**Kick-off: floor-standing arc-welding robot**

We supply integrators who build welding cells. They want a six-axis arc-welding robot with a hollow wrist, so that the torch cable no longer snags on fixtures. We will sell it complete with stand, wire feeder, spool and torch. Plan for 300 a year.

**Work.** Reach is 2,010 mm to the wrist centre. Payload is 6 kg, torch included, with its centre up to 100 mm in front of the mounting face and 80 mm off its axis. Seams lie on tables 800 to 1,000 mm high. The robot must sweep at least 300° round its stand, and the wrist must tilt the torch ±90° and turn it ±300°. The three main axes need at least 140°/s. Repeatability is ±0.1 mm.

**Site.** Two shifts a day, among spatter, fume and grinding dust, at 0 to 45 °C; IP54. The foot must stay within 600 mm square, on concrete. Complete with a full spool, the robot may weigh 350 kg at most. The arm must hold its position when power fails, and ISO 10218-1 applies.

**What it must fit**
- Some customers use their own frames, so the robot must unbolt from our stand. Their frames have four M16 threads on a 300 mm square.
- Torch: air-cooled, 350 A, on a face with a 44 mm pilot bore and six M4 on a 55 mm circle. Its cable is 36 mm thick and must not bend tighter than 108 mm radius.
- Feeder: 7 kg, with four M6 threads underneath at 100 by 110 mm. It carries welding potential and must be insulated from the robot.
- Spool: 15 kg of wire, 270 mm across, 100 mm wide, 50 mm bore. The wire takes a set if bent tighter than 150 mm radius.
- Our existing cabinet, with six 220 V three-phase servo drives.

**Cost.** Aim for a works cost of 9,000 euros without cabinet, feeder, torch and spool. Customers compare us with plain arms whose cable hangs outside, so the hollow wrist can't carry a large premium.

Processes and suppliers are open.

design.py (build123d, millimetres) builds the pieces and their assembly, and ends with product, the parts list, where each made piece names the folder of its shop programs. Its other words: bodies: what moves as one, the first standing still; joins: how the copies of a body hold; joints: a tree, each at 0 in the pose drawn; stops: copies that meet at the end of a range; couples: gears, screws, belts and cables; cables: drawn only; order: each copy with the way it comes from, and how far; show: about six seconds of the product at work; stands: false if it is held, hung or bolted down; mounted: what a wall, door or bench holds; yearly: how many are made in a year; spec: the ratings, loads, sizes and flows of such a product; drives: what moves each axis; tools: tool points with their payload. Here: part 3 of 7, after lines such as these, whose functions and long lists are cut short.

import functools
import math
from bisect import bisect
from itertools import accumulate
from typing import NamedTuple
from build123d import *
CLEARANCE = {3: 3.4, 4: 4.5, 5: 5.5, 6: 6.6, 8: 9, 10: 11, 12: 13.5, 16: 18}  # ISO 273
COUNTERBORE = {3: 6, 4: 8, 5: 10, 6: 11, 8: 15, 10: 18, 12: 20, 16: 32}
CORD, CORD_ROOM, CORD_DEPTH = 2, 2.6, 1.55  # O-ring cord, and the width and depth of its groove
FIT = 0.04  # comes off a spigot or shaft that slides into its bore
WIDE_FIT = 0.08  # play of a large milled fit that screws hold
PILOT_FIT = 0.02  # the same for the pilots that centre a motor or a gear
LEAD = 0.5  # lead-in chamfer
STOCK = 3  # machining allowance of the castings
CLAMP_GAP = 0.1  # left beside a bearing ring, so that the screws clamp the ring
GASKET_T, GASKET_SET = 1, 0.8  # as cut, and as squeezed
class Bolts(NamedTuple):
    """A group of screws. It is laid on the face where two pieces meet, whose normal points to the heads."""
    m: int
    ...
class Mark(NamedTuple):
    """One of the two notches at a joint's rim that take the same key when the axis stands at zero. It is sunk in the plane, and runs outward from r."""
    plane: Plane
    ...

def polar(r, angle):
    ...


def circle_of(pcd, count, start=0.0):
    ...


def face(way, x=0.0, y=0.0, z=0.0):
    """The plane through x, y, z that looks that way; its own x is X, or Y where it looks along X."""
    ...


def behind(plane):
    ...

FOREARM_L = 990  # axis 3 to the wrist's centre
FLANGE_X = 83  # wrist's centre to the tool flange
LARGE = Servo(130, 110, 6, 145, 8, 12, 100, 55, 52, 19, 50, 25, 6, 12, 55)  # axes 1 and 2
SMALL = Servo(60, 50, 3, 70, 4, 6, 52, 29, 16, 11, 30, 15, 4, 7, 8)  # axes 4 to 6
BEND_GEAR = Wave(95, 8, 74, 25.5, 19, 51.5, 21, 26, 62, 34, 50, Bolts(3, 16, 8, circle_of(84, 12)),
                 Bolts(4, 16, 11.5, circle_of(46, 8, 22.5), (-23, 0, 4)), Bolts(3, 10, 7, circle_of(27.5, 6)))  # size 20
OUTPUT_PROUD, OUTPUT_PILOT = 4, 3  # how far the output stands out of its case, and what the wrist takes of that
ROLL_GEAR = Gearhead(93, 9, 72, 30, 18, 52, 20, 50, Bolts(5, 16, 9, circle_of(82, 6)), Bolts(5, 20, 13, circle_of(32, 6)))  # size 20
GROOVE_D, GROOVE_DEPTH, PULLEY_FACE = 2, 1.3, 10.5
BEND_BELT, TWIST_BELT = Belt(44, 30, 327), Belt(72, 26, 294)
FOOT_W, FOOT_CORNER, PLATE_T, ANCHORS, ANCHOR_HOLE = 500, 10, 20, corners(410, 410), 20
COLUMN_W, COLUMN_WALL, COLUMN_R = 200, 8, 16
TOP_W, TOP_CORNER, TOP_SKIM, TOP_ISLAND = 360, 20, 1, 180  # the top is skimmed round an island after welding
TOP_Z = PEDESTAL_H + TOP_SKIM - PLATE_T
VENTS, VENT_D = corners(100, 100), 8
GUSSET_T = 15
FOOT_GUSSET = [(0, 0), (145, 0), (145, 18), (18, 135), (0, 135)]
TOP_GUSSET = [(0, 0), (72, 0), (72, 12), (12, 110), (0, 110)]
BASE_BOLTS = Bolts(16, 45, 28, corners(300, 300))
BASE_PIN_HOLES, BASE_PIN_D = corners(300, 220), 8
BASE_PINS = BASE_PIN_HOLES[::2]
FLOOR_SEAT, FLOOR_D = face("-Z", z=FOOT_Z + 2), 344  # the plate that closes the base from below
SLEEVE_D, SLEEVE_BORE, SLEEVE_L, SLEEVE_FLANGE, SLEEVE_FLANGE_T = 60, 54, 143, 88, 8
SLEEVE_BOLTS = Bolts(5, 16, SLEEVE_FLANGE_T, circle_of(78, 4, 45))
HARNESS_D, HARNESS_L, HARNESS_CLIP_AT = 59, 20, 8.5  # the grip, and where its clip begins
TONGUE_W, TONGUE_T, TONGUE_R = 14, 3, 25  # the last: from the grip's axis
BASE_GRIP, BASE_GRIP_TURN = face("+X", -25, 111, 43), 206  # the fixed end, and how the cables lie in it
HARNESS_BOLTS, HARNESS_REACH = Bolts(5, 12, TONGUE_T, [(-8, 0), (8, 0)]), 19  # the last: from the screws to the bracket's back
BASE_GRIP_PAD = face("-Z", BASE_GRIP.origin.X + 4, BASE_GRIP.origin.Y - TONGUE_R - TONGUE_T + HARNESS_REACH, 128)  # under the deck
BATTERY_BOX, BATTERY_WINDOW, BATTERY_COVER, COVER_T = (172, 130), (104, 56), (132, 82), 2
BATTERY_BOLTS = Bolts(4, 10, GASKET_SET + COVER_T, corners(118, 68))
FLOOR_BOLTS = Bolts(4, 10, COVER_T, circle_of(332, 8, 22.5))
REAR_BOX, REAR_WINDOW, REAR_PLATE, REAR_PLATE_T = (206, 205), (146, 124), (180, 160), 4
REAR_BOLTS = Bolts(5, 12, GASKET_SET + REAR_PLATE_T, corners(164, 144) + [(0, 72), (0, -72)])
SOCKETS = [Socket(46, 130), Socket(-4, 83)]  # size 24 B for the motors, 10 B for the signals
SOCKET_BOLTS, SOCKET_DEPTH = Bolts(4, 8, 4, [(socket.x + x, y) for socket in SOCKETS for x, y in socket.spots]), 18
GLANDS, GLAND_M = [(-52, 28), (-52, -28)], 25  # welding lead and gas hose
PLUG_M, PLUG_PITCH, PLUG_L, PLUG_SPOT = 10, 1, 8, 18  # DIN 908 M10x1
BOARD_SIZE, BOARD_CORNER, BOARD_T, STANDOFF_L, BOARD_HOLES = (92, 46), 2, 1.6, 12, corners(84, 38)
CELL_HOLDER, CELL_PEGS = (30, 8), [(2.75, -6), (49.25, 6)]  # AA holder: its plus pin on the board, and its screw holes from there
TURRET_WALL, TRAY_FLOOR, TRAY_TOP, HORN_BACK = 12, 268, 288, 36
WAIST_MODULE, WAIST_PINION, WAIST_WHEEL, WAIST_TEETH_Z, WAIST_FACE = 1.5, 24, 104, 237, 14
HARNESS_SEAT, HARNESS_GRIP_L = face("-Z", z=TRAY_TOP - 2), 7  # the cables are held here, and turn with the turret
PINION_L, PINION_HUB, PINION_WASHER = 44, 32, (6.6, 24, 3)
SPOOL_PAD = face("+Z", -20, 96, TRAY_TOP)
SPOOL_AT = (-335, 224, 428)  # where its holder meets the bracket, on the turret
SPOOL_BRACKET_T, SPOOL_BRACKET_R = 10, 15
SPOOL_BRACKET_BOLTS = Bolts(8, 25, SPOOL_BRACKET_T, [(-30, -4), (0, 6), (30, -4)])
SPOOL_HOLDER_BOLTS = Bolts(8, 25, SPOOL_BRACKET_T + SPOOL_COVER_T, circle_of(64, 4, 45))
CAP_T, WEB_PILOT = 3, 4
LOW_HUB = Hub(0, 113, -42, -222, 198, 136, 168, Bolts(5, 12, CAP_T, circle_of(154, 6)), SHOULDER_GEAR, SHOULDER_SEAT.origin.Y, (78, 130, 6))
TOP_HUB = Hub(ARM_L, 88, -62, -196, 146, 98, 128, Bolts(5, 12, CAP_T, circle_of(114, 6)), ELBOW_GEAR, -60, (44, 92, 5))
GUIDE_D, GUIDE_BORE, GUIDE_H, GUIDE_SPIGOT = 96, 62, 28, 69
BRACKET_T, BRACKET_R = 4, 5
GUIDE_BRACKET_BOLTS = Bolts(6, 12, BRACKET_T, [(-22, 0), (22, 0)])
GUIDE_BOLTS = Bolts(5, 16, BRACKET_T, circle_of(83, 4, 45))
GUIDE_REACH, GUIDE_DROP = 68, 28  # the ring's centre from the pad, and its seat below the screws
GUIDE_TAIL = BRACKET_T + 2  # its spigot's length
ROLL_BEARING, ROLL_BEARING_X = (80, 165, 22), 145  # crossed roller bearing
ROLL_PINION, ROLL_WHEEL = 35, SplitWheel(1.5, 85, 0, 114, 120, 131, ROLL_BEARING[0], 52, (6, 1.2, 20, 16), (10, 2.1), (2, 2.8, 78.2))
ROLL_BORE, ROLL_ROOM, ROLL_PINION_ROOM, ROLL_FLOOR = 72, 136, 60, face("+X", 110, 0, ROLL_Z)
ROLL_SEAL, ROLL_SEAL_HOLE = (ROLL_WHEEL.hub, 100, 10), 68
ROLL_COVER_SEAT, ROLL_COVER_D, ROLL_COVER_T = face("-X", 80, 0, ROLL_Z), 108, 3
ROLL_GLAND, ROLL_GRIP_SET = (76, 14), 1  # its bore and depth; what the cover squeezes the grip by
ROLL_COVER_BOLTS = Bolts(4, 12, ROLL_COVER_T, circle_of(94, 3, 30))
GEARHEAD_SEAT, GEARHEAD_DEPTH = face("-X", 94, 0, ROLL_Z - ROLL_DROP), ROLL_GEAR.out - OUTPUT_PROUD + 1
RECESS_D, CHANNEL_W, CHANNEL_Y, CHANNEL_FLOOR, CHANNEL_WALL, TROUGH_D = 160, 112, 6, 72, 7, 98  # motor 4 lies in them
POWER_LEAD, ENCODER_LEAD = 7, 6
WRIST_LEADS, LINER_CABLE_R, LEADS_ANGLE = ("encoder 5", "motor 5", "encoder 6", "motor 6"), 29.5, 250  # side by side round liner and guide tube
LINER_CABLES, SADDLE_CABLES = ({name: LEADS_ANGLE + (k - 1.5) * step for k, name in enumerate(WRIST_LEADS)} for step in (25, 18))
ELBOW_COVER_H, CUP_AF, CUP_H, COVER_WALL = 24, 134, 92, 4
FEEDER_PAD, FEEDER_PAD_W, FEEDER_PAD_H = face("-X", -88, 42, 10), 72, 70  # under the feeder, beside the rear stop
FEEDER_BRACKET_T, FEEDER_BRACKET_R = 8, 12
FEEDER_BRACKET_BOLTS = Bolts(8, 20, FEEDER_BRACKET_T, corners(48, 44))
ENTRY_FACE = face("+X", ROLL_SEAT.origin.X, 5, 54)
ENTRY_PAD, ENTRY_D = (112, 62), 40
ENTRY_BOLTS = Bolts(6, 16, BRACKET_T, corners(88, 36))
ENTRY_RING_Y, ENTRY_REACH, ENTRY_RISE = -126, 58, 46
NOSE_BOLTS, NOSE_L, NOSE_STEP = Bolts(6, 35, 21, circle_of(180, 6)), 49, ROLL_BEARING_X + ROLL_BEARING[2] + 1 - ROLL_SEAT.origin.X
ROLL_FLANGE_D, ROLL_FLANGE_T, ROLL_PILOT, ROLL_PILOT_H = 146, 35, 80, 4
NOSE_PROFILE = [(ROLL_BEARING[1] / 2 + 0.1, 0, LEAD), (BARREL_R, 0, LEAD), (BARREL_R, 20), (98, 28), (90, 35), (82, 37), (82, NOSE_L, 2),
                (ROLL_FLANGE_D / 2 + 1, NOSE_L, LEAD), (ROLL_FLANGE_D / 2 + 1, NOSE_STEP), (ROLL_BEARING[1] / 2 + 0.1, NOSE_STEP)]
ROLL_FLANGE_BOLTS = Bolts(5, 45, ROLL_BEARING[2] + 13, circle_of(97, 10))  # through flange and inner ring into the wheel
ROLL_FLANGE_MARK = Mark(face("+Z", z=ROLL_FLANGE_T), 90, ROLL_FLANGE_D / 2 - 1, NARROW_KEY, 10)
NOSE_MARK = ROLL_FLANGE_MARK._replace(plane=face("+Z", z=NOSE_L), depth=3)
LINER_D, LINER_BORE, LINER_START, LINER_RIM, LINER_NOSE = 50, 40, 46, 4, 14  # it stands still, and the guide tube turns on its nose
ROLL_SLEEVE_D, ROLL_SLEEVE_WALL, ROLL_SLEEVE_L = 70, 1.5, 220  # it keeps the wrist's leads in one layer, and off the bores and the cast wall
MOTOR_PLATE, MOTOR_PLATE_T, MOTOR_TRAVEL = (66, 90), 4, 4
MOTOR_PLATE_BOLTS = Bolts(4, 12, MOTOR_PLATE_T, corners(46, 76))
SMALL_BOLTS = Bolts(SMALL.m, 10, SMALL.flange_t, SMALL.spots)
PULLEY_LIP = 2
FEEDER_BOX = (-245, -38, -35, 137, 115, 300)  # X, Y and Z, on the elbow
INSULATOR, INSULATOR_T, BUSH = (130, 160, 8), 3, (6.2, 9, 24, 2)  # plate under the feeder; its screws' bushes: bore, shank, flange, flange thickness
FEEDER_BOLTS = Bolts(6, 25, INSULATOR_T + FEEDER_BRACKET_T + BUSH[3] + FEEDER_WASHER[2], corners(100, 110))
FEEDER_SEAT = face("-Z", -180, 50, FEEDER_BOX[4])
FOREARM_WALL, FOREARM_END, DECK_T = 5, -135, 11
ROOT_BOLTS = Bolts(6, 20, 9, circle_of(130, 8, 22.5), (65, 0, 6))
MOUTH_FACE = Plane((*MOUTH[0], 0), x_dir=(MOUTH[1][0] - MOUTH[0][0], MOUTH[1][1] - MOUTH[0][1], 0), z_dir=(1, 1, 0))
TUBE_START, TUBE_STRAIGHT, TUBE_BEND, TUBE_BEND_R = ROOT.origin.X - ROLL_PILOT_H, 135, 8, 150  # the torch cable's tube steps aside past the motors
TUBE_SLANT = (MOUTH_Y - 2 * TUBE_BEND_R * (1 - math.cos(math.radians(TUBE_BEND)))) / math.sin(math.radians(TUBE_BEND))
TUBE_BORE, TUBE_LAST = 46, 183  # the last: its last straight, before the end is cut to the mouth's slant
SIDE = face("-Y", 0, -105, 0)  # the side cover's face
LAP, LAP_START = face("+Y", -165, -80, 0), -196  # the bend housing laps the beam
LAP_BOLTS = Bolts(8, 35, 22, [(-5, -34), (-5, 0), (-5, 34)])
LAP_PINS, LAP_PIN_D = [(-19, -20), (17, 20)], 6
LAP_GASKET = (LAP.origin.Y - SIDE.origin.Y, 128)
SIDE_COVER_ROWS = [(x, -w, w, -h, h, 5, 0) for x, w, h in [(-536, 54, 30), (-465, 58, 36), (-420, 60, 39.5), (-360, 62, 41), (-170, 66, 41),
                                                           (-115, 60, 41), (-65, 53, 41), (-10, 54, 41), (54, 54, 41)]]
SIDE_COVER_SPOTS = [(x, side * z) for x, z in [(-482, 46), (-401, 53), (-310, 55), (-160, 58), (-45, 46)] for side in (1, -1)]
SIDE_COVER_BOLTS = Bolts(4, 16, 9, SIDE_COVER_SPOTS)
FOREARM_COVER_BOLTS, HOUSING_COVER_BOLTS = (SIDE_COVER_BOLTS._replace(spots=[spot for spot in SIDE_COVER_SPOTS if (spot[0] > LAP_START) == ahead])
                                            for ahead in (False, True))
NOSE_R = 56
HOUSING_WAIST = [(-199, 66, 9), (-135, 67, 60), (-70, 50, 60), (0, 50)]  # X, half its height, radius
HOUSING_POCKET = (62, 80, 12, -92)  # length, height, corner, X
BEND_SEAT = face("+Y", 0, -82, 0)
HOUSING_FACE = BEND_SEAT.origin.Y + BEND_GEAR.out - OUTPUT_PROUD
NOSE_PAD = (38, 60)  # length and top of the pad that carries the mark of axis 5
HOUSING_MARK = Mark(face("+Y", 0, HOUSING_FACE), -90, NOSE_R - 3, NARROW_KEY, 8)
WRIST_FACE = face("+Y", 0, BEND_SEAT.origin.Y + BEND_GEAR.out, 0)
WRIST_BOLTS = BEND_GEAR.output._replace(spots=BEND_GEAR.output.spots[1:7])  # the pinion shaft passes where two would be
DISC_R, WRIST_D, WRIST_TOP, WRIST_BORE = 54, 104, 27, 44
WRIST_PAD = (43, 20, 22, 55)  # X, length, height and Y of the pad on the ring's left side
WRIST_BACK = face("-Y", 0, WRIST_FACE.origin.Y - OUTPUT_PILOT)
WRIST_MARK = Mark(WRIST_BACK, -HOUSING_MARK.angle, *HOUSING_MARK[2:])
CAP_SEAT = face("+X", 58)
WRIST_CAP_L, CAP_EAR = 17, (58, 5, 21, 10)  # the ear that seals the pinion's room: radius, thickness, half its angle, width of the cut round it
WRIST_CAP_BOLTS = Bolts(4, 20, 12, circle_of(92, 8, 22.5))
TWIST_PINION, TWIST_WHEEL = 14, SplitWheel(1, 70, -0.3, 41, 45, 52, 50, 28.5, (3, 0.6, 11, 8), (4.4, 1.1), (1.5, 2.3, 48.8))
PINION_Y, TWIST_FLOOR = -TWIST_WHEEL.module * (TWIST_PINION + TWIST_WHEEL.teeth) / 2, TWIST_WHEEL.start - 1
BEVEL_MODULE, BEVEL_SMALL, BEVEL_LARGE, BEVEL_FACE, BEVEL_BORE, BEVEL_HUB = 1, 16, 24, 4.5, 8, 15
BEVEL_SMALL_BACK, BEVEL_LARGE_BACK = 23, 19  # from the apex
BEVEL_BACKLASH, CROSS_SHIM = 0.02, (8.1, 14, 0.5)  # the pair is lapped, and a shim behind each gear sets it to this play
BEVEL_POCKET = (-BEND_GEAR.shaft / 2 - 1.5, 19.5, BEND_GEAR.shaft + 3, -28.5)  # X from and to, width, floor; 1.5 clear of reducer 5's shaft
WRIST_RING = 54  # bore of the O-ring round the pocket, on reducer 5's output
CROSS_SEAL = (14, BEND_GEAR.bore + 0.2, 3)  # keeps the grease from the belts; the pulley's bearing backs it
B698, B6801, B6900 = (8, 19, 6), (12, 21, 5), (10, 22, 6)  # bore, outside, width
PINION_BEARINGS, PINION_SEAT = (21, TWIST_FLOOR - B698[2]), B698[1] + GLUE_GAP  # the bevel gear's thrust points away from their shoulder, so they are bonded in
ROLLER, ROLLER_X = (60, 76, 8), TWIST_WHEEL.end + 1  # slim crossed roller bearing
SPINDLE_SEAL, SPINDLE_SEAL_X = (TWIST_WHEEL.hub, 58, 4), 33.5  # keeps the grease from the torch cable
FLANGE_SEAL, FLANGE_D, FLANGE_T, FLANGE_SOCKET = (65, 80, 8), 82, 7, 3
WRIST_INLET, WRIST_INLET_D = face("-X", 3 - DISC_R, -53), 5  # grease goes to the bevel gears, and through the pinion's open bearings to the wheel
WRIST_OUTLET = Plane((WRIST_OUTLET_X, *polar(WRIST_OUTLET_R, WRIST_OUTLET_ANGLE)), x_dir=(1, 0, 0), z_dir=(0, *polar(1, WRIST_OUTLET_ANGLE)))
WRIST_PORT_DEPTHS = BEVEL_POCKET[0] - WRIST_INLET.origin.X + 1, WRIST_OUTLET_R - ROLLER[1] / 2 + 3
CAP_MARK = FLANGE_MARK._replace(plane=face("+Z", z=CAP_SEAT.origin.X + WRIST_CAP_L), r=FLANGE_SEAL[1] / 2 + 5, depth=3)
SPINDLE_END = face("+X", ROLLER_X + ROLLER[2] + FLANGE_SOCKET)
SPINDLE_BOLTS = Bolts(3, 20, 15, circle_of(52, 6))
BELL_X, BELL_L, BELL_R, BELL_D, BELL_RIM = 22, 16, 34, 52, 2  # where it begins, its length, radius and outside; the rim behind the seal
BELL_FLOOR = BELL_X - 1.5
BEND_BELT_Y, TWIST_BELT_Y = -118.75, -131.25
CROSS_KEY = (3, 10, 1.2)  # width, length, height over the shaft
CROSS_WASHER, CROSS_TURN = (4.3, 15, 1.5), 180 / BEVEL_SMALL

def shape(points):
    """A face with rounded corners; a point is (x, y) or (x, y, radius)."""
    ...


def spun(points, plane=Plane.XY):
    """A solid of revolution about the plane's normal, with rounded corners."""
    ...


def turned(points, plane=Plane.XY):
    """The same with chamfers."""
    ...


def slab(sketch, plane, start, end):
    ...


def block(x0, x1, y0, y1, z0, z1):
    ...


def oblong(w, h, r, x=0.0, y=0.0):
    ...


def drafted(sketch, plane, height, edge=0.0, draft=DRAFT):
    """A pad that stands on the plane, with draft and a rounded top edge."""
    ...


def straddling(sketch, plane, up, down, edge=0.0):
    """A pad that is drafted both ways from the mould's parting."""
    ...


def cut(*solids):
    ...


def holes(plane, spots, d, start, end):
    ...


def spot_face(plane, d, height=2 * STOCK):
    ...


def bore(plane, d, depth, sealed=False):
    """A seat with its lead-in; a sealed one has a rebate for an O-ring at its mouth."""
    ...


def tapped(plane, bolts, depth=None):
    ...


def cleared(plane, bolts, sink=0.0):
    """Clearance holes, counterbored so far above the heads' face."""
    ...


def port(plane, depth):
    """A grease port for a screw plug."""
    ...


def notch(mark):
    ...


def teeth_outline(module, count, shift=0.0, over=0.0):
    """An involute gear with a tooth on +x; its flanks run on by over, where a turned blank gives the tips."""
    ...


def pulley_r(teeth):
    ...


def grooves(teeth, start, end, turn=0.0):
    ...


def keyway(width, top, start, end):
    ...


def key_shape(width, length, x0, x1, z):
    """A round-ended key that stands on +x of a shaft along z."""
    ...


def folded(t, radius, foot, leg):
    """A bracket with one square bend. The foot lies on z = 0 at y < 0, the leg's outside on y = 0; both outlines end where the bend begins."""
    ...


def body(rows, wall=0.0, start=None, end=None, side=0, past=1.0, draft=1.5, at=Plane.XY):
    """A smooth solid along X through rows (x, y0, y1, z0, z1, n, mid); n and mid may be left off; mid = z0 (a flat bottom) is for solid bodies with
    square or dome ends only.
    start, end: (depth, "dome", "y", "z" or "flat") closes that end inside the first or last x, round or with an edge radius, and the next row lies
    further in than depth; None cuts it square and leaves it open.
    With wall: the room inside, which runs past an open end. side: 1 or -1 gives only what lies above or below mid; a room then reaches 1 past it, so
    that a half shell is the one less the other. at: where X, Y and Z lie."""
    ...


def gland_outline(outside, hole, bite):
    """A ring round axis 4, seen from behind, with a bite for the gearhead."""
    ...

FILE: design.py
@functools.cache
def bend_housing_skin():
    parting = face("+Y", 0, SIDE.origin.Y - STOCK)
    with BuildSketch() as outline:
        add(shape([(x, -z, *r) for x, z, *r in HOUSING_WAIST] + HOUSING_WAIST[::-1]))
        Circle(NOSE_R)
        fillet(outline.vertices().filter_by_position(Axis.X, -45, -5), 60)
    with BuildPart() as skin:
        add(drafted(outline.sketch, parting, HOUSING_FACE - SIDE.origin.Y + 2 * STOCK, 6))
        add(drafted(oblong(NOSE_PAD[0], 16, 3, 0, 8 - NOSE_PAD[1]), parting, HOUSING_FACE - SIDE.origin.Y + 2 * STOCK - 1))
        cut(slab(shape([(-220, LAP.origin.Y + STOCK), (FOREARM_END - STOCK, LAP.origin.Y + STOCK, 2), (FOREARM_END - 2, -50),
                        (-220, -50)]), Plane.XY, -100, 100))
    return skin.part


@functools.cache
def bend_housing_rooms():
    r, side = BEND_GEAR.body / 2 - STOCK, SIDE.origin.Y - STOCK
    return [spun([(0, side - 20), (r - 1, side - 20), (r, side), (r, BEND_SEAT.origin.Y + STOCK), (BEND_GEAR.flange / 2 - STOCK, BEND_SEAT.origin.Y + STOCK),
                  (BEND_GEAR.flange / 2 - STOCK - 1, HOUSING_FACE + 20), (0, HOUSING_FACE + 20)], face("+Y")),
            drafted(oblong(*HOUSING_POCKET), face("+Y", 0, side - 1), 36, 5)]


def make_bend_housing():
    with BuildPart() as housing:
        add(bend_housing_skin())
        cut(*bend_housing_rooms())
        cut(block(-250, 100, -120, SIDE.origin.Y, -100, 100), block(-250, FOREARM_END, LAP.origin.Y, 0, -100, 100),
            block(-250, LAP_START + GASKET_SET, -120, 0, -100, 100))
        cut(block(-250, 100, HOUSING_FACE, 0, -100, 100))
        spot_face(BEND_SEAT, BEND_GEAR.flange + 1, 20)
        bore(BEND_SEAT, BEND_GEAR.body, BEND_SEAT.origin.Y - SIDE.origin.Y)
        tapped(BEND_SEAT, BEND_GEAR.case)
        notch(HOUSING_MARK)
        tapped(LAP, LAP_BOLTS)
        holes(LAP, LAP_PINS, LAP_PIN_D, -LAP_PIN_D - 1, 0)
        tapped(SIDE, HOUSING_COVER_BOLTS)
    return housing.part


SIDE_COVER_ENDS = dict(start=(50, "dome"), end=(54, "z"), side=1, at=Plane.XY.offset(-STOCK))


@functools.cache
def side_cover_skin():
    return body(SIDE_COVER_ROWS, **SIDE_COVER_ENDS)


@functools.cache
def side_cover_rooms():
    with BuildPart() as room:
        add(body(SIDE_COVER_ROWS, COVER_WALL, **SIDE_COVER_ENDS))
        cut(*(Solid.make_cone(6.5, 7.5, 50, Plane((x, y, -6))) for x, y in SIDE_COVER_SPOTS))
    return [room.part]


def make_side_cover():
    with BuildPart() as cover:
        add(side_cover_skin())
        cut(*side_cover_rooms())
        cut(block(-600, 100, -100, 100, -10, 0))
        cleared(Plane.XY, SIDE_COVER_BOLTS, 32)
    return cover.part


@functools.cache
def wrist_body_skin():
    back, end, r = WRIST_FACE.origin.Y - STOCK, CAP_SEAT.origin.X + STOCK, WRIST_D / 2
    with BuildPart() as skin:
        add(spun([(0, back - 2), (DISC_R, back - 2), (DISC_R, -36, 12), (20, -24.5, 30), (0, -24)], face("+Y")))
        add(spun([(0, WRIST_TOP - 6), (r, WRIST_TOP, 5), (r, end + 2), (0, end + 2)], face("+X")))
        add(straddling(shape([(-8, back - 3, 6), (end - 0.5, back - 3, 6), (end - 0.5, -6, 6), (WRIST_TOP + 1, -6, 6), (WRIST_TOP - 2, -30, 14),
                              (-8, -40, 6)]), Plane.XY, 44, 44, 4))  # web from disc to ring
        x, length, height, y = WRIST_PAD
        add(straddling(oblong(length, 10, 2, x, y - 5), Plane.XY, height / 2, height / 2, 1.5))
        add(straddling(shape([(-70, back - 1), (end + 1, back - 1), (end + 1, 70), (-70, 70)]), Plane.XY, 60, 60), mode=Mode.INTERSECT)  # draft of both joint faces
    return skin.part


def make_wrist_body():
    with BuildPart() as wrist:
        add(wrist_body_skin())
        end = CAP_SEAT.origin.X
        cut(block(-100, 100, -100, WRIST_BACK.origin.Y, -100, 100), block(end, 100, -100, 100, -100, 100))
        bore(WRIST_BACK, BEND_GEAR.out_d, OUTPUT_PILOT)
        cut(WRIST_FACE * ring_of(WRIST_RING, WRIST_RING + 2 * CORD_ROOM, 0, CORD_DEPTH))
        x0, x1, width, floor = BEVEL_POCKET
        cut(slab(oblong(x1 - x0, width, 5.5, (x0 + x1) / 2), behind(WRIST_FACE), WRIST_FACE.origin.Y - floor, 0))
        cleared(WRIST_FACE, WRIST_BOLTS, 30)
        bore(CAP_SEAT, ROLLER[1], end - ROLLER_X)
        holes(CAP_SEAT, [(0, 0)], ROLLER[1] - 3, TWIST_FLOOR - end, 0)
        bore(face("+X", TWIST_FLOOR), SPINDLE_SEAL[1], TWIST_FLOOR - SPINDLE_SEAL_X + BELL_RIM)
        holes(CAP_SEAT, [(0, 0)], BELL_D, BELL_FLOOR - end, 0)
        for d, floor in ((B698[1] + 1, TWIST_FLOOR), (PINION_SEAT, PINION_BEARINGS[0]), (B698[1] - 2, x1 - 2)):
            holes(CAP_SEAT, [(PINION_Y, 0)], d, floor - end, 0)
        tapped(CAP_SEAT, WRIST_CAP_BOLTS)
        port(WRIST_INLET, PLUG_L + 4 * PLUG_PITCH)
        holes(WRIST_INLET, [(0, 0)], WRIST_INLET_D, -WRIST_PORT_DEPTHS[0], 0)
        port(WRIST_OUTLET, WRIST_PORT_DEPTHS[1])
        notch(WRIST_MARK)
    return wrist.part


# ================================================================ cut from plate, sheet and tube
def plate_with(outline, t, *groups):
    """A flat piece on z = 0; each group is (spots, diameter)."""
    with BuildPart() as plate:
        extrude(outline, t, dir=(0, 0, 1))
        for spots, d in groups:
            holes(Plane.XY, spots, d, 0, t)
    return plate.part


def screw_holes(bolts):
    return bolts.spots, CLEARANCE[bolts.m]


def foot_plate_blank():
    return plate_with(oblong(FOOT_W, FOOT_W, FOOT_CORNER), PLATE_T, (ANCHORS, ANCHOR_HOLE))


def make_foot_plate():
    with BuildPart() as plate:
        add(foot_plate_blank())
        chamfer(plate.faces().sort_by(Axis.Z)[-1].outer_wire().edges(), LEAD)
    return plate.part


def make_column():
    with BuildPart() as column:
        with BuildSketch():
            RectangleRounded(COLUMN_W, COLUMN_W, COLUMN_R)
            RectangleRounded(COLUMN_W - 2 * COLUMN_WALL, COLUMN_W - 2 * COLUMN_WALL, COLUMN_R - COLUMN_WALL, mode=Mode.SUBTRACT)
        extrude(amount=TOP_Z - PLATE_T)
    return column.part


def top_plate_blank():
    return plate_with(oblong(TOP_W, TOP_W, TOP_CORNER), PLATE_T)


def make_top_plate():
    top = Plane.XY.offset(PLATE_T - TOP_SKIM)
    with BuildPart() as plate:
        add(top_plate_blank())
        holes(Plane.XY, VENTS, VENT_D, 0, PLATE_T)
        with BuildSketch(top):
            Rectangle(TOP_W + 2, TOP_W + 2)
            Circle(TOP_ISLAND / 2, mode=Mode.SUBTRACT)
        extrude(amount=TOP_SKIM, mode=Mode.SUBTRACT)
        chamfer([edge for side in plate.faces().filter_by(Plane.XY).sort_by(Axis.Z)[:2] for edge in side.outer_wire().edges()], LEAD)
        tapped(top, BASE_BOLTS, PLATE_T)
        holes(top, BASE_PINS, BASE_PIN_D, -BASE_PIN_D, 0)
    return plate.part


def make_foot_gusset():
    return plate_with(shape(FOOT_GUSSET), GUSSET_T)


def make_top_gusset():
    return plate_with(shape(TOP_GUSSET), GUSSET_T)


def make_connector_plate():
    with BuildPart() as plate:
        add(plate_with(oblong(*REAR_PLATE, 8), REAR_PLATE_T, screw_holes(REAR_BOLTS), (GLANDS, GLAND_M + 0.5)))
        cut(*(slab(oblong(*socket.window, 3, socket.x), Plane.XY, 0, REAR_PLATE_T) for socket in SOCKETS))
        tapped(Plane.XY.offset(REAR_PLATE_T), SOCKET_BOLTS)
    return plate.part


def make_floor_plate():  # bedded in sealant
    with BuildSketch() as disc:
        Circle(FLOOR_D / 2)
    return plate_with(disc.sketch, COVER_T, screw_holes(FLOOR_BOLTS))


def gasket(outline, window, bolts):
    with BuildPart() as frame:
        add(plate_with(outline, GASKET_T, screw_holes(bolts)))
        cut(slab(oblong(*window, 10), Plane.XY, 0, GASKET_T))
    return frame.part


def make_connector_gasket():
    return gasket(oblong(*REAR_PLATE, 8), REAR_WINDOW, REAR_BOLTS)


def make_battery_gasket():
    return gasket(oblong(*BATTERY_COVER, 10), BATTERY_WINDOW, BATTERY_BOLTS)


def make_battery_cover():
    return plate_with(oblong(*BATTERY_COVER, 10), COVER_T, screw_holes(BATTERY_BOLTS), (BOARD_HOLES, CLEARANCE[3]))


def make_battery_board():
    return plate_with(oblong(*BOARD_SIZE, BOARD_CORNER), BOARD_T, (BOARD_HOLES, 3.2), ([(CELL_HOLDER[0] - x, CELL_HOLDER[1] + y) for x, y in CELL_PEGS], 2.65))


def hub_cap(hub):
    with BuildSketch() as disc:
        Circle(hub.cap / 2)
    return plate_with(disc.sketch, CAP_T, screw_holes(hub.cap_bolts))


def make_shoulder_cap():
    return hub_cap(LOW_HUB)


def make_elbow_cap():
    return hub_cap(TOP_HUB)


def clamp_ring(hub):
    with BuildSketch() as ring:
        Circle(hub.ring[1] / 2)
        Circle(hub.ring[0] / 2, mode=Mode.SUBTRACT)
    return plate_with(ring.sketch, hub.ring[2], screw_holes(hub.gear.output))


def make_shoulder_clamp_ring():
    return clamp_ring(LOW_HUB)


def make_elbow_clamp_ring():
    return clamp_ring(TOP_HUB)


def make_feeder_insulator():
    return plate_with(oblong(*INSULATOR), INSULATOR_T, screw_holes(FEEDER_BOLTS))


def make_guide_tube():
    """It runs along the forearm's X, and takes the torch cable past the motors and their leads."""
    start, slant = Vector(TUBE_START + TUBE_STRAIGHT, 0), Vector(polar(1, TUBE_BEND))
    with BuildPart() as tube:
        with BuildLine() as path:
            Line((TUBE_START, 0), start)
            first = JernArc(start, (1, 0), TUBE_BEND_R, TUBE_BEND)
            middle = Line(first @ 1, first @ 1 + slant * TUBE_SLANT)
            second = JernArc(middle @ 1, slant, TUBE_BEND_R, -TUBE_BEND)
            Line(second @ 1, second @ 1 + Vector(TUBE_LAST, 0))
        with BuildSketch(face("+X", TUBE_START)):
            Circle(LINER_D / 2)
            Circle(TUBE_BORE / 2, mode=Mode.SUBTRACT)
        sweep(path=path.line)
        split(bisect_by=MOUTH_FACE, keep=Keep.BOTTOM)
    return tube.part


def make_roll_sleeve():
    with BuildPart() as sleeve:
        with BuildSketch():
            Circle(ROLL_SLEEVE_D / 2)
            Circle(ROLL_SLEEVE_D / 2 - ROLL_SLEEVE_WALL, mode=Mode.SUBTRACT)
        extrude(amount=ROLL_SLEEVE_L)
    return sleeve.part


def make_roll_cover():
    with BuildPart() as cover:
        with BuildSketch():
            add(gland_outline(ROLL_COVER_D, LINER_D + 0.6, TROUGH_D))
            for angle in LINER_CABLES.values():
                SlotCenterPoint(polar(LINER_D / 2, -angle), polar(LINER_CABLE_R, -angle), POWER_LEAD + 1, mode=Mode.SUBTRACT)
        extrude(amount=ROLL_COVER_T)
        cleared(Plane.XY, ROLL_COVER_BOLTS)
    return cover.part


def make_lap_gasket():  # between the bend housing's tail and the forearm
    return plate_with(oblong(*LAP_GASKET, 1), GASKET_T)


def make_motor_plate():
    with BuildPart() as plate:
        with BuildSketch():
            RectangleRounded(*MOTOR_PLATE, 7)
            Circle(SMALL.pilot / 2 + 0.1, mode=Mode.SUBTRACT)
            with Locations(*MOTOR_PLATE_BOLTS.spots):  # slots that tension the belt
                SlotCenterToCenter(MOTOR_TRAVEL, CLEARANCE[MOTOR_PLATE_BOLTS.m], mode=Mode.SUBTRACT)
        extrude(amount=MOTOR_PLATE_T)
        tapped(Plane.XY.offset(MOTOR_PLATE_T), SMALL_BOLTS)
    return plate.part


class Bracket(NamedTuple):
    """Sheet with one square bend, as folded() builds it. Holes are (spots, diameter)."""
    t: float
    radius: float
    foot: list
    leg: list
    foot_holes: list
    leg_holes: list

    def solid(self):
        with BuildPart() as bracket:
            add(folded(self.t, self.radius, self.foot, self.leg))
            for spots, d in self.foot_holes:
                holes(Plane.XY, spots, d, 0, self.t)
            for spots, d in self.leg_holes:
                holes(face("-Y"), spots, d, 0, self.t)
        return bracket.part


def moved(bolts, x, y, d=None):
    return [(x + u, y + v) for u, v in bolts.spots], d or CLEARANCE[bolts.m]


def ring_bracket(foot, foot_holes, reach, x=0.0):
    """A bracket whose leg carries a conduit ring about x."""
    start, left, right = BRACKET_R + BRACKET_T, x - GUIDE_D / 2, x + GUIDE_D / 2
    leg = [(left, start), (right, start), (right, reach + GUIDE_D / 2, GUIDE_D / 2 - 1), (left, reach + GUIDE_D / 2, GUIDE_D / 2 - 1)]
    return Bracket(BRACKET_T, BRACKET_R, [(right, -start), (left, -start), *foot], leg, foot_holes,
                   [moved(GUIDE_BOLTS, x, reach), ([(x, reach)], GUIDE_SPIGOT + 0.5)])


GUIDE_BRACKET = ring_bracket([(side * GUIDE_D / 2, -GUIDE_DROP - 14, 8) for side in (-1, 1)], [moved(GUIDE_BRACKET_BOLTS, 0, -GUIDE_DROP)], GUIDE_REACH)
ENTRY_OFFSET = ENTRY_FACE.origin.Y - ENTRY_RING_Y

ENTRY_BRACKET = ring_bracket([(ENTRY_RISE - GUIDE_D / 2, -22), (-ENTRY_PAD[1] / 2, -62),
                              *((side * ENTRY_PAD[1] / 2, -ENTRY_OFFSET - ENTRY_PAD[0] / 2, 6) for side in (-1, 1)),
                              (ENTRY_PAD[1] / 2, -70), (ENTRY_RISE + GUIDE_D / 2, -22)],
                             [([(v, u - ENTRY_OFFSET) for u, v in ENTRY_BOLTS.spots], CLEARANCE[ENTRY_BOLTS.m]),
                              ([(0, -ENTRY_OFFSET)], ENTRY_D)], ENTRY_REACH, ENTRY_RISE)
SHELF_DROP = FEEDER_BOX[4] - INSULATOR_T - FEEDER_PAD.origin.Z
SHELF_REACH, SHELF_SIDE = FEEDER_PAD.origin.X - FEEDER_SEAT.origin.X, FEEDER_SEAT.origin.Y - FEEDER_PAD.origin.Y
SHELF_START = FEEDER_BRACKET_T + FEEDER_BRACKET_R
SHELF_RIGHT, SHELF_LEFT = 85 - SHELF_SIDE, -75 - SHELF_SIDE
FEEDER_BRACKET = Bracket(FEEDER_BRACKET_T, FEEDER_BRACKET_R,
                         [(SHELF_RIGHT, -SHELF_START), (SHELF_LEFT, -SHELF_START), (SHELF_LEFT, -30),
                          *((side * FEEDER_PAD_W / 2, -SHELF_DROP - FEEDER_PAD_H / 2, 8) for side in (-1, 1)), (FEEDER_PAD_W / 2, -46, 10), (SHELF_RIGHT, -30)],
                         [(SHELF_LEFT, SHELF_START), (SHELF_RIGHT, SHELF_START), (SHELF_RIGHT, SHELF_REACH + 65, 10), (SHELF_LEFT, SHELF_REACH + 65, 10)],
                         [moved(FEEDER_BRACKET_BOLTS, 0, -SHELF_DROP)],
                         [([(v - SHELF_SIDE, u + SHELF_REACH) for u, v in FEEDER_BOLTS.spots], BUSH[1] + 0.3)])
SPOOL_START, SPOOL_X, SPOOL_Z = SPOOL_BRACKET_T + SPOOL_BRACKET_R, SPOOL_AT[0] - SPOOL_PAD.origin.X, SPOOL_AT[2] - TRAY_TOP
SPOOL_OUT = SPOOL_AT[1] - SPOOL_PAD.origin.Y
SPOOL_BRACKET = Bracket(SPOOL_BRACKET_T, SPOOL_BRACKET_R,
                        [(-90, -SPOOL_START), (-250, -SPOOL_START), (-250, -45), (-50, -SPOOL_OUT - 22, 10), (48, -SPOOL_OUT - 22, 10),
                         (48, -SPOOL_OUT + 20, 10), (-90, -45)],
                        [(-250, SPOOL_START), (-90, SPOOL_START), (-90, 45), (SPOOL_X + 30, SPOOL_Z + 55, 40), (SPOOL_X - 55, SPOOL_Z + 55, 40),
                         (SPOOL_X - 55, SPOOL_Z - 45, 40), (-250, 45)],
                        [moved(SPOOL_BRACKET_BOLTS, 0, -SPOOL_OUT)], [moved(SPOOL_HOLDER_BOLTS, SPOOL_X, SPOOL_Z)])
TONGUE_START, TONGUE_HALF, HARNESS_FOOT = 2 * TONGUE_T, TONGUE_W / 2, -HARNESS_REACH - 8
TONGUE_TOP, HANGER_DROP = HARNESS_SEAT.origin.Z + HARNESS_L - TRAY_TOP, BASE_GRIP_PAD.origin.Z - BASE_GRIP.origin.Z
HANGER_X = BASE_GRIP.origin.X - BASE_GRIP_PAD.origin.X  # where the grip begins on its tongue
HARNESS_BRACKET = Bracket(TONGUE_T, TONGUE_T,
                          [(TONGUE_HALF, -TONGUE_START), (-TONGUE_HALF, -TONGUE_START), (-15, -11), (-15, HARNESS_FOOT, 4), (15, HARNESS_FOOT, 4), (15, -11)],
                          [(-TONGUE_HALF, TONGUE_START), (TONGUE_HALF, TONGUE_START), (TONGUE_HALF, TONGUE_TOP, 2), (-TONGUE_HALF, TONGUE_TOP, 2)],
                          [moved(HARNESS_BOLTS, 0, -HARNESS_REACH)], [])
HARNESS_HANGER = HARNESS_BRACKET._replace(
    foot=[(20, -TONGUE_START), (-20, -TONGUE_START), (-20, HARNESS_FOOT, 4), (20, HARNESS_FOOT, 4)],
    leg=[(-20, TONGUE_START), (20, TONGUE_START), (20, 30), (HANGER_X - 2, HANGER_DROP - 22), (HANGER_X - 2, HANGER_DROP - TONGUE_HALF, 2),
         *((HANGER_X + HARNESS_L, HANGER_DROP + side * TONGUE_HALF, 2) for side in (-1, 1)), (-20, HANGER_DROP + TONGUE_HALF, 4)])


def make_harness_bracket():
    return HARNESS_BRACKET.solid()


def make_harness_hanger():
    return HARNESS_HANGER.solid()


def make_guide_bracket():
    return GUIDE_BRACKET.solid()


def make_entry_bracket():
    return ENTRY_BRACKET.solid()


def make_feeder_bracket():
    return FEEDER_BRACKET.solid()


def make_spool_bracket():
    return SPOOL_BRACKET.solid()


# ================================================================ turned pieces; a profile is (r, z) or (r, z, chamfer)
SLEEVE_PROFILE = [(SLEEVE_BORE / 2, -SLEEVE_FLANGE_T, 5), (SLEEVE_FLANGE / 2, -SLEEVE_FLANGE_T, LEAD), (SLEEVE_FLANGE / 2, 0, LEAD), ((SLEEVE_D - FIT) / 2, 0),
                  ((SLEEVE_D - FIT) / 2, SLEEVE_L - 3), (SLEEVE_D / 2 - 1.2, SLEEVE_L), (SLEEVE_BORE / 2, SLEEVE_L, 0.8)]


def make_cable_sleeve():
    with BuildPart() as sleeve:
        add(turned(SLEEVE_PROFILE))
        cleared(face("-Z"), SLEEVE_BOLTS)
    return sleeve.part


WAIST_PINION_TIP, WAIST_PINION_FACE = WAIST_MODULE * (WAIST_PINION / 2 + 1), WAIST_FACE + 1
WAIST_PINION_PROFILE = [(LARGE.shaft / 2, 0, LEAD), (WAIST_PINION_TIP, 0, LEAD), (WAIST_PINION_TIP, WAIST_PINION_FACE, LEAD),
                        (PINION_HUB / 2, WAIST_PINION_FACE),
                        (PINION_HUB / 2, PINION_L, LEAD), (LARGE.shaft / 2, PINION_L, LEAD)]


def cut_teeth(module, count, start, end, shift=0.0):
    with BuildSketch() as gaps:
        Circle(module * (count / 2 + 3))
        add(teeth_outline(module, count, shift, over=0.05), mode=Mode.SUBTRACT)
    cut(slab(gaps.sketch, Plane.XY, start, end))


def make_waist_pinion():
    with BuildPart() as pinion:
        add(turned(WAIST_PINION_PROFILE))
        cut_teeth(WAIST_MODULE, WAIST_PINION, 0, WAIST_PINION_FACE)
        keyway(LARGE.key, LARGE.key_top + 0.3, 0, PINION_L)
    return pinion.part


GUIDE_PROFILE = [(GUIDE_BORE / 2, -GUIDE_TAIL, 1.5), (GUIDE_SPIGOT / 2, -GUIDE_TAIL, LEAD), (GUIDE_SPIGOT / 2, 0), (GUIDE_D / 2, 0, 1),
                 (GUIDE_D / 2, GUIDE_H - 10), (GUIDE_D / 2 - 8, GUIDE_H), (GUIDE_BORE / 2, GUIDE_H, 4)]


def make_conduit_ring():
    with BuildPart() as ring:
        add(turned(GUIDE_PROFILE))
        tapped(face("-Z"), GUIDE_BOLTS)
    return ring.part


def make_roll_nose():
    with BuildPart() as nose:
        add(turned(NOSE_PROFILE))
        cleared(Plane.XY, NOSE_BOLTS, 25)
        notch(NOSE_MARK)
    return nose.part


def spring_pockets(wheel, way):
    places, outline = wheel.pockets(way)
    one = slab(outline, Plane.XY.offset(wheel.joint), 0, -way * wheel.pocket_depth)
    cut(*(place * one for place in places))


def split_teeth(wheel):
    """The teeth, spring pockets and snap ring groove of a split wheel's fixed part."""
    cut_teeth(wheel.module, wheel.teeth, wheel.joint, wheel.end, wheel.shift)
    spring_pockets(wheel, -1)
    d, start, end = wheel.groove
    cut(ring_of(d, wheel.hub + 2, start, end))


def half_profile(wheel):
    bore_r = (wheel.hub + FIT) / 2
    return [(bore_r, wheel.start, 0.3), (wheel.tip, wheel.start, 0.3), (wheel.tip, wheel.joint), (bore_r, wheel.joint, LEAD)]


def half_wheel(wheel):
    with BuildPart() as half:
        add(turned(half_profile(wheel)))
        cut_teeth(wheel.module, wheel.teeth, wheel.start, wheel.joint, wheel.shift)
        spring_pockets(wheel, 1)
    return half.part


# The wheel and the pinion of axis 4 run along the elbow's X, and their z is that X.
ROLL_WHEEL_TURN, ROLL_WHEEL_BACK, ROLL_LAND = ROLL_WHEEL.clocked(270), ROLL_FLOOR.origin.X - ROLL_SEAL[2] + 1, 57  # the last: radius of the flange's land on the bearing's inner ring
ROLL_WHEEL_PROFILE = [(ROLL_BORE / 2, ROLL_WHEEL_BACK, 1.5), (ROLL_WHEEL.hub / 2, ROLL_WHEEL_BACK, 1.5), (ROLL_WHEEL.hub / 2, ROLL_WHEEL.joint),
                      (ROLL_WHEEL.tip, ROLL_WHEEL.joint, 0.3), (ROLL_WHEEL.tip, ROLL_WHEEL.end, 0.3), (ROLL_LAND - 2, ROLL_WHEEL.end),
                      (ROLL_LAND - 2, ROLL_BEARING_X, LEAD), ((ROLL_BEARING[0] - PILOT_FIT) / 2, ROLL_BEARING_X),
                      ((ROLL_BEARING[0] - PILOT_FIT) / 2, ROLL_BEARING_X + 4, LEAD), (ROLL_BORE / 2, ROLL_BEARING_X + 4, 1)]
ROLL_WHEEL_FACE = Plane.XY.offset(ROLL_BEARING_X).rotated((0, 0, -ROLL_WHEEL_TURN))


def make_roll_wheel():
    with BuildPart() as wheel:
        add(turned(ROLL_WHEEL_PROFILE))
        split_teeth(ROLL_WHEEL)
        tapped(ROLL_WHEEL_FACE, ROLL_FLANGE_BOLTS)
    return wheel.part


def make_roll_half_wheel():
    return half_wheel(ROLL_WHEEL)


ROLL_PINION_FACE = Plane.XY.offset(GEARHEAD_SEAT.origin.X + ROLL_GEAR.out)
ROLL_PINION_TIP, ROLL_PINION_X, GEARHEAD_PILOT_H = ROLL_WHEEL.module * (ROLL_PINION / 2 + 1), ROLL_PINION_FACE.origin.Z, 3
ROLL_PINION_PROFILE = [(0, ROLL_PINION_X - GEARHEAD_PILOT_H), ((ROLL_GEAR.pilot - PILOT_FIT) / 2, ROLL_PINION_X - GEARHEAD_PILOT_H, LEAD),
                       ((ROLL_GEAR.pilot - PILOT_FIT) / 2, ROLL_PINION_X), (23, ROLL_PINION_X), (23, ROLL_WHEEL.start), (ROLL_PINION_TIP, ROLL_WHEEL.start, 0.3),
                       (ROLL_PINION_TIP, ROLL_WHEEL.end, LEAD), (0, ROLL_WHEEL.end)]


def make_roll_pinion():
    with BuildPart() as pinion:
        add(turned(ROLL_PINION_PROFILE))
        cut_teeth(ROLL_WHEEL.module, ROLL_PINION, ROLL_WHEEL.start, ROLL_WHEEL.end)
        cleared(ROLL_PINION_FACE, ROLL_GEAR.output, 10)
    return pinion.part


ROLL_FLANGE_BORE, ROLL_PILOT_FLOOR = ROLL_SLEEVE_D + 0.15, ROLL_FLANGE_T - ROLL_PILOT_H - 0.5
ROLL_FLANGE_PROFILE = [(ROLL_FLANGE_BORE / 2, -6, 1), ((ROLL_BEARING[0] - FIT) / 2, -6, LEAD), ((ROLL_BEARING[0] - FIT) / 2, 0), (ROLL_LAND, 0), (ROLL_LAND, 1),
                       (ROLL_FLANGE_D / 2, 1, LEAD), (ROLL_FLANGE_D / 2, ROLL_FLANGE_T, 1), (ROLL_PILOT / 2, ROLL_FLANGE_T, LEAD),
                       (ROLL_PILOT / 2, ROLL_PILOT_FLOOR), (ROLL_FLANGE_BORE / 2, ROLL_PILOT_FLOOR, 1)]
ROLL_FLANGE_SCREWS = ROLL_FLANGE_BOLTS._replace(grip=ROLL_FLANGE_BOLTS.grip - ROLL_BEARING[2])  # as the flange sees them


def make_roll_flange():
    with BuildPart() as flange:
        add(turned(ROLL_FLANGE_PROFILE))
        cleared(Plane.XY, ROLL_FLANGE_SCREWS, ROLL_FLANGE_T)
        tapped(Plane.XY.offset(ROLL_FLANGE_T), ROOT_BOLTS)
        notch(ROLL_FLANGE_MARK)
    return flange.part


LINER_SEAT, LINER_STEP = ROLL_COVER_SEAT.origin.X + ROLL_GLAND[1], FOREARM_L + TUBE_START - 0.5  # its z is the elbow's X
LINER_END, LINER_NOSE_D, LINER_RIM_R = LINER_STEP + LINER_NOSE, TUBE_BORE - 0.2, (ROLL_GLAND[0] - WIDE_FIT) / 2
LINER_PROFILE = [(LINER_BORE / 2, LINER_START, 3), (LINER_D / 2, LINER_START, 1), (LINER_D / 2, LINER_SEAT - LINER_RIM), (LINER_RIM_R, LINER_SEAT - LINER_RIM),
                 (LINER_RIM_R, LINER_SEAT, LEAD), (LINER_D / 2, LINER_SEAT), (LINER_D / 2, LINER_STEP, LEAD), (LINER_NOSE_D / 2, LINER_STEP),
                 (LINER_NOSE_D / 2, LINER_END, 1), (LINER_BORE / 2, LINER_END, 1)]
LINER_GROOVE = (TUBE_BORE - 2 * CORD_DEPTH, LINER_END - 4 - CORD_ROOM, LINER_END - 4)  # diameter, from and to
LINER_NOTCHES = [Mark(face("+Z", z=LINER_SEAT), angle, LINER_CABLE_R, POWER_LEAD + 1, LINER_RIM) for angle in LINER_CABLES.values()]


def make_roll_liner():  # the torch cable runs inside it and the wrist's leads outside, each in a notch of its rim
    with BuildPart() as liner:
        add(turned(LINER_PROFILE))
        cut(ring_of(LINER_GROOVE[0], LINER_D, *LINER_GROOVE[1:]))
        for way in LINER_NOTCHES:
            notch(way)
    return liner.part


def ring_pulley_profile(gear, teeth, t, inside):
    """A pulley that sits on z = 0 against a reducer's input shaft; its lip goes over the shaft's end."""
    r, lip = pulley_r(teeth), pulley_r(teeth) - GROOVE_DEPTH - 0.1
    return [(gear.in_d / 2 + 0.02, -PULLEY_LIP, 0.3), (lip, -PULLEY_LIP), (lip, t - PULLEY_FACE), (r, t - PULLEY_FACE), (r, t, 0.3),
            *inside, (gear.in_d / 2 + 0.02, 0)]


BEND_PULLEY_HOLE, BEND_PULLEY_SEAT = 3.2, B6900[1] - 0.01  # N7, as this ring turns under the belt's pull
BEND_PULLEY_PROFILE = ring_pulley_profile(BEND_GEAR, BEND_BELT.driven, PULLEY_FACE, [(9.5, PULLEY_FACE, 0.3), (9.5, B6900[2]), (BEND_PULLEY_SEAT / 2, B6900[2]),
    (BEND_PULLEY_SEAT / 2, 0, 0.3)])


def make_bend_pulley():
    with BuildPart() as pulley:
        add(turned(BEND_PULLEY_PROFILE))
        grooves(BEND_BELT.driven, 0, PULLEY_FACE)
        holes(Plane.XY, BEND_GEAR.input.spots, BEND_PULLEY_HOLE, 0, PULLEY_FACE)
        holes(Plane.XY, BEND_GEAR.input.spots, COUNTERBORE[3], BEND_GEAR.input.grip, PULLEY_FACE)
    return pulley.part


# The cross shaft runs along -Y through reducer 5; its z is measured from the bevel gears' apex.
CROSS_SHOULDER = PINION_Y - BEND_SEAT.origin.Y - BEND_GEAR.tail
CROSS_HUB = CROSS_SHOULDER + B6900[2]
TWIST_PULLEY_L = PINION_Y - TWIST_BELT_Y + PULLEY_FACE / 2 - CROSS_HUB
TWIST_PULLEY_SEAT = TWIST_PULLEY_L - 4.5  # its end screw is sunk
CROSS_END, CROSS_KEY_Z = CROSS_HUB + TWIST_PULLEY_SEAT - 0.5, CROSS_HUB + 6
CROSS_SCREW = Bolts(4, 12, 0.5 + CROSS_WASHER[2], [(0, 0)])
CROSS_SEAT = BEVEL_SMALL_BACK + CROSS_SHIM[2]
CROSS_COLLAR, CROSS_LAND = CROSS_SEAT + B6801[2], CROSS_SHOULDER - 1  # the last: where the seal's track ends in its lead-in
CROSS_PROFILE = [(0, 12.5), (BEVEL_BORE / 2 - 0.01, 12.5, LEAD), (BEVEL_BORE / 2 - 0.01, CROSS_SEAT), (B6801[0] / 2, CROSS_SEAT, 0.3),
                 (B6801[0] / 2, CROSS_COLLAR), (CROSS_SEAL[0] / 2, CROSS_COLLAR),
                 (CROSS_SEAL[0] / 2, CROSS_LAND), (6.5, CROSS_SHOULDER), (B6900[0] / 2, CROSS_SHOULDER), (B6900[0] / 2, CROSS_END, LEAD), (0, CROSS_END)]
FLAT, FLAT_W = 0.5, 5
SET_SCREW_M, SET_SCREW_L, SET_SCREW_BACK = 4, 4, 3.5  # the last: from the end of a bevel gear's hub


def cut_flat(hub_end):
    middle = hub_end - SET_SCREW_BACK
    cut(block(BEVEL_BORE / 2 - FLAT, BEVEL_BORE, -BEVEL_BORE, BEVEL_BORE, middle - FLAT_W / 2, middle + FLAT_W / 2))


def make_cross_shaft():
    with BuildPart() as shaft:
        add(turned(CROSS_PROFILE))
        cut(key_shape(CROSS_KEY[0], CROSS_KEY[1], B6900[0] / 2 + CROSS_KEY[2] - CROSS_KEY[0], 10, CROSS_KEY_Z))
        cut_flat(BEVEL_SMALL_BACK)
        tapped(Plane.XY.offset(CROSS_END), CROSS_SCREW)
    return shaft.part


TWIST_PULLEY_PROFILE = [(B6900[0] / 2 + 0.01, 0, 0.3), (7.5, 0), (7.5, 0.6), (8.8, 0.6), (8.8, TWIST_PULLEY_L - PULLEY_FACE),
                        (pulley_r(TWIST_BELT.driven), TWIST_PULLEY_L - PULLEY_FACE, 0.3),
                        (pulley_r(TWIST_BELT.driven), TWIST_PULLEY_L, 0.3), (9, TWIST_PULLEY_L, LEAD), (9, TWIST_PULLEY_SEAT),
                        (B6900[0] / 2 + 0.01, TWIST_PULLEY_SEAT, 0.3)]
CROSS_KEYWAY_TOP = B6900[0] / 2 + CROSS_KEY[2] + 0.2
TWIST_PULLEY_HOLES = circle_of(42, 6), 9
TWIST_GROOVE_TURN = (TWIST_BELT.phases[0] - CROSS_TURN) % (360 / TWIST_BELT.driven)  # from the keyway


def make_twist_pulley():
    with BuildPart() as pulley:
        add(turned(TWIST_PULLEY_PROFILE))
        grooves(TWIST_BELT.driven, TWIST_PULLEY_L - PULLEY_FACE, TWIST_PULLEY_L, TWIST_GROOVE_TURN)
        holes(Plane.XY, *TWIST_PULLEY_HOLES, 0, TWIST_PULLEY_L)
        keyway(CROSS_KEY[0], CROSS_KEYWAY_TOP, 0, TWIST_PULLEY_SEAT)
    return pulley.part


# The twist pinion, the spindle, the cap and the flange run along the wrist's X, and their z is that X.
TWIST_PINION_TIP = TWIST_WHEEL.module * (TWIST_PINION / 2 + 1 - TWIST_WHEEL.shift)
TWIST_PINION_PROFILE = [(0, 9), (B698[0] / 2, 9, LEAD), (B698[0] / 2, TWIST_FLOOR), (5.2, TWIST_FLOOR), (5.2, TWIST_WHEEL.start),
                        (TWIST_PINION_TIP, TWIST_WHEEL.start, 0.3), (TWIST_PINION_TIP, TWIST_WHEEL.end, 0.3), (0, TWIST_WHEEL.end)]


def make_twist_pinion():
    with BuildPart() as pinion:
        add(turned(TWIST_PINION_PROFILE))
        cut_teeth(TWIST_WHEEL.module, TWIST_PINION, TWIST_WHEEL.start, TWIST_WHEEL.end, -TWIST_WHEEL.shift)
        cut_flat(BEVEL_LARGE_BACK)
    return pinion.part


SPINDLE_TURN, SPINDLE_START, SPINDLE_TOP = TWIST_WHEEL.clocked(180), SPINDLE_SEAL_X + 0.5, SPINDLE_END.origin.X - CLAMP_GAP
SPINDLE_PROFILE = [(WRIST_BORE / 2, SPINDLE_START, LEAD), (TWIST_WHEEL.hub / 2, SPINDLE_START, 0.8), (TWIST_WHEEL.hub / 2, TWIST_WHEEL.joint),
                   (TWIST_WHEEL.tip, TWIST_WHEEL.joint, 0.3), (TWIST_WHEEL.tip, TWIST_WHEEL.end, 0.3), (32.5, TWIST_WHEEL.end), (32.5, ROLLER_X),
                   (ROLLER[0] / 2, ROLLER_X), (ROLLER[0] / 2, SPINDLE_TOP, LEAD), (WRIST_BORE / 2, SPINDLE_TOP, LEAD)]


def make_twist_spindle():
    with BuildPart() as spindle:
        add(turned(SPINDLE_PROFILE))
        split_teeth(TWIST_WHEEL)
        tapped(Plane.XY.offset(SPINDLE_END.origin.X).rotated((0, 0, -SPINDLE_TURN)), SPINDLE_BOLTS)
    return spindle.part


def make_twist_half_wheel():
    return half_wheel(TWIST_WHEEL)


CAP_START, CAP_END, ROLLER_END = CAP_SEAT.origin.X, CAP_SEAT.origin.X + WRIST_CAP_L, ROLLER_X + ROLLER[2]
SEAL_X = CAP_END - FLANGE_SEAL[2] - 0.5
EAR_TOP = CAP_START + CAP_EAR[1]
WRIST_CAP_PROFILE = [(ROLLER[1] / 2, CAP_START + CLAMP_GAP, LEAD), (CAP_EAR[0], CAP_START + CLAMP_GAP), (CAP_EAR[0], EAR_TOP, LEAD), (WRIST_D / 2, EAR_TOP),
                     (WRIST_D / 2 - 1, CAP_END, 1), (FLANGE_SEAL[1] / 2, CAP_END, LEAD),
                     (FLANGE_SEAL[1] / 2, SEAL_X), (35.5, SEAL_X), (35.5, ROLLER_END), (ROLLER[1] / 2, ROLLER_END)]
EAR_CUT_R, EAR_CUT = (WRIST_D + CAP_EAR[3]) / 2, 180 - CAP_EAR[2]  # the collar is cut away so far to each side, and its rest is the ear


def make_wrist_cap():  # bedded in flange sealant
    with BuildPart() as cap:
        add(turned(WRIST_CAP_PROFILE))
        with BuildSketch(Plane.XY.offset(CAP_START)):
            SlotArc(Edge.make_three_point_arc(*(polar(EAR_CUT_R, a) for a in (-EAR_CUT, 0, EAR_CUT))), CAP_EAR[3])
        extrude(amount=WRIST_CAP_L, mode=Mode.SUBTRACT)
        cleared(Plane.XY.offset(CAP_START), WRIST_CAP_BOLTS, WRIST_CAP_L)
        notch(CAP_MARK)
    return cap.part


TOOL_FLANGE_PROFILE = [(ROLLER[0] / 2 + 0.01, ROLLER_END, 0.3), (FLANGE_SEAL[0] / 2 - 0.6, ROLLER_END), (FLANGE_SEAL[0] / 2, ROLLER_END + 2),
                       (FLANGE_SEAL[0] / 2, FLANGE_X - FLANGE_T),
                       (FLANGE_D / 2, FLANGE_X - FLANGE_T, LEAD), (FLANGE_D / 2, FLANGE_X, LEAD), (WRIST_BORE / 2, FLANGE_X, LEAD),
                       (WRIST_BORE / 2, SPINDLE_END.origin.X), (ROLLER[0] / 2 + 0.01, SPINDLE_END.origin.X)]
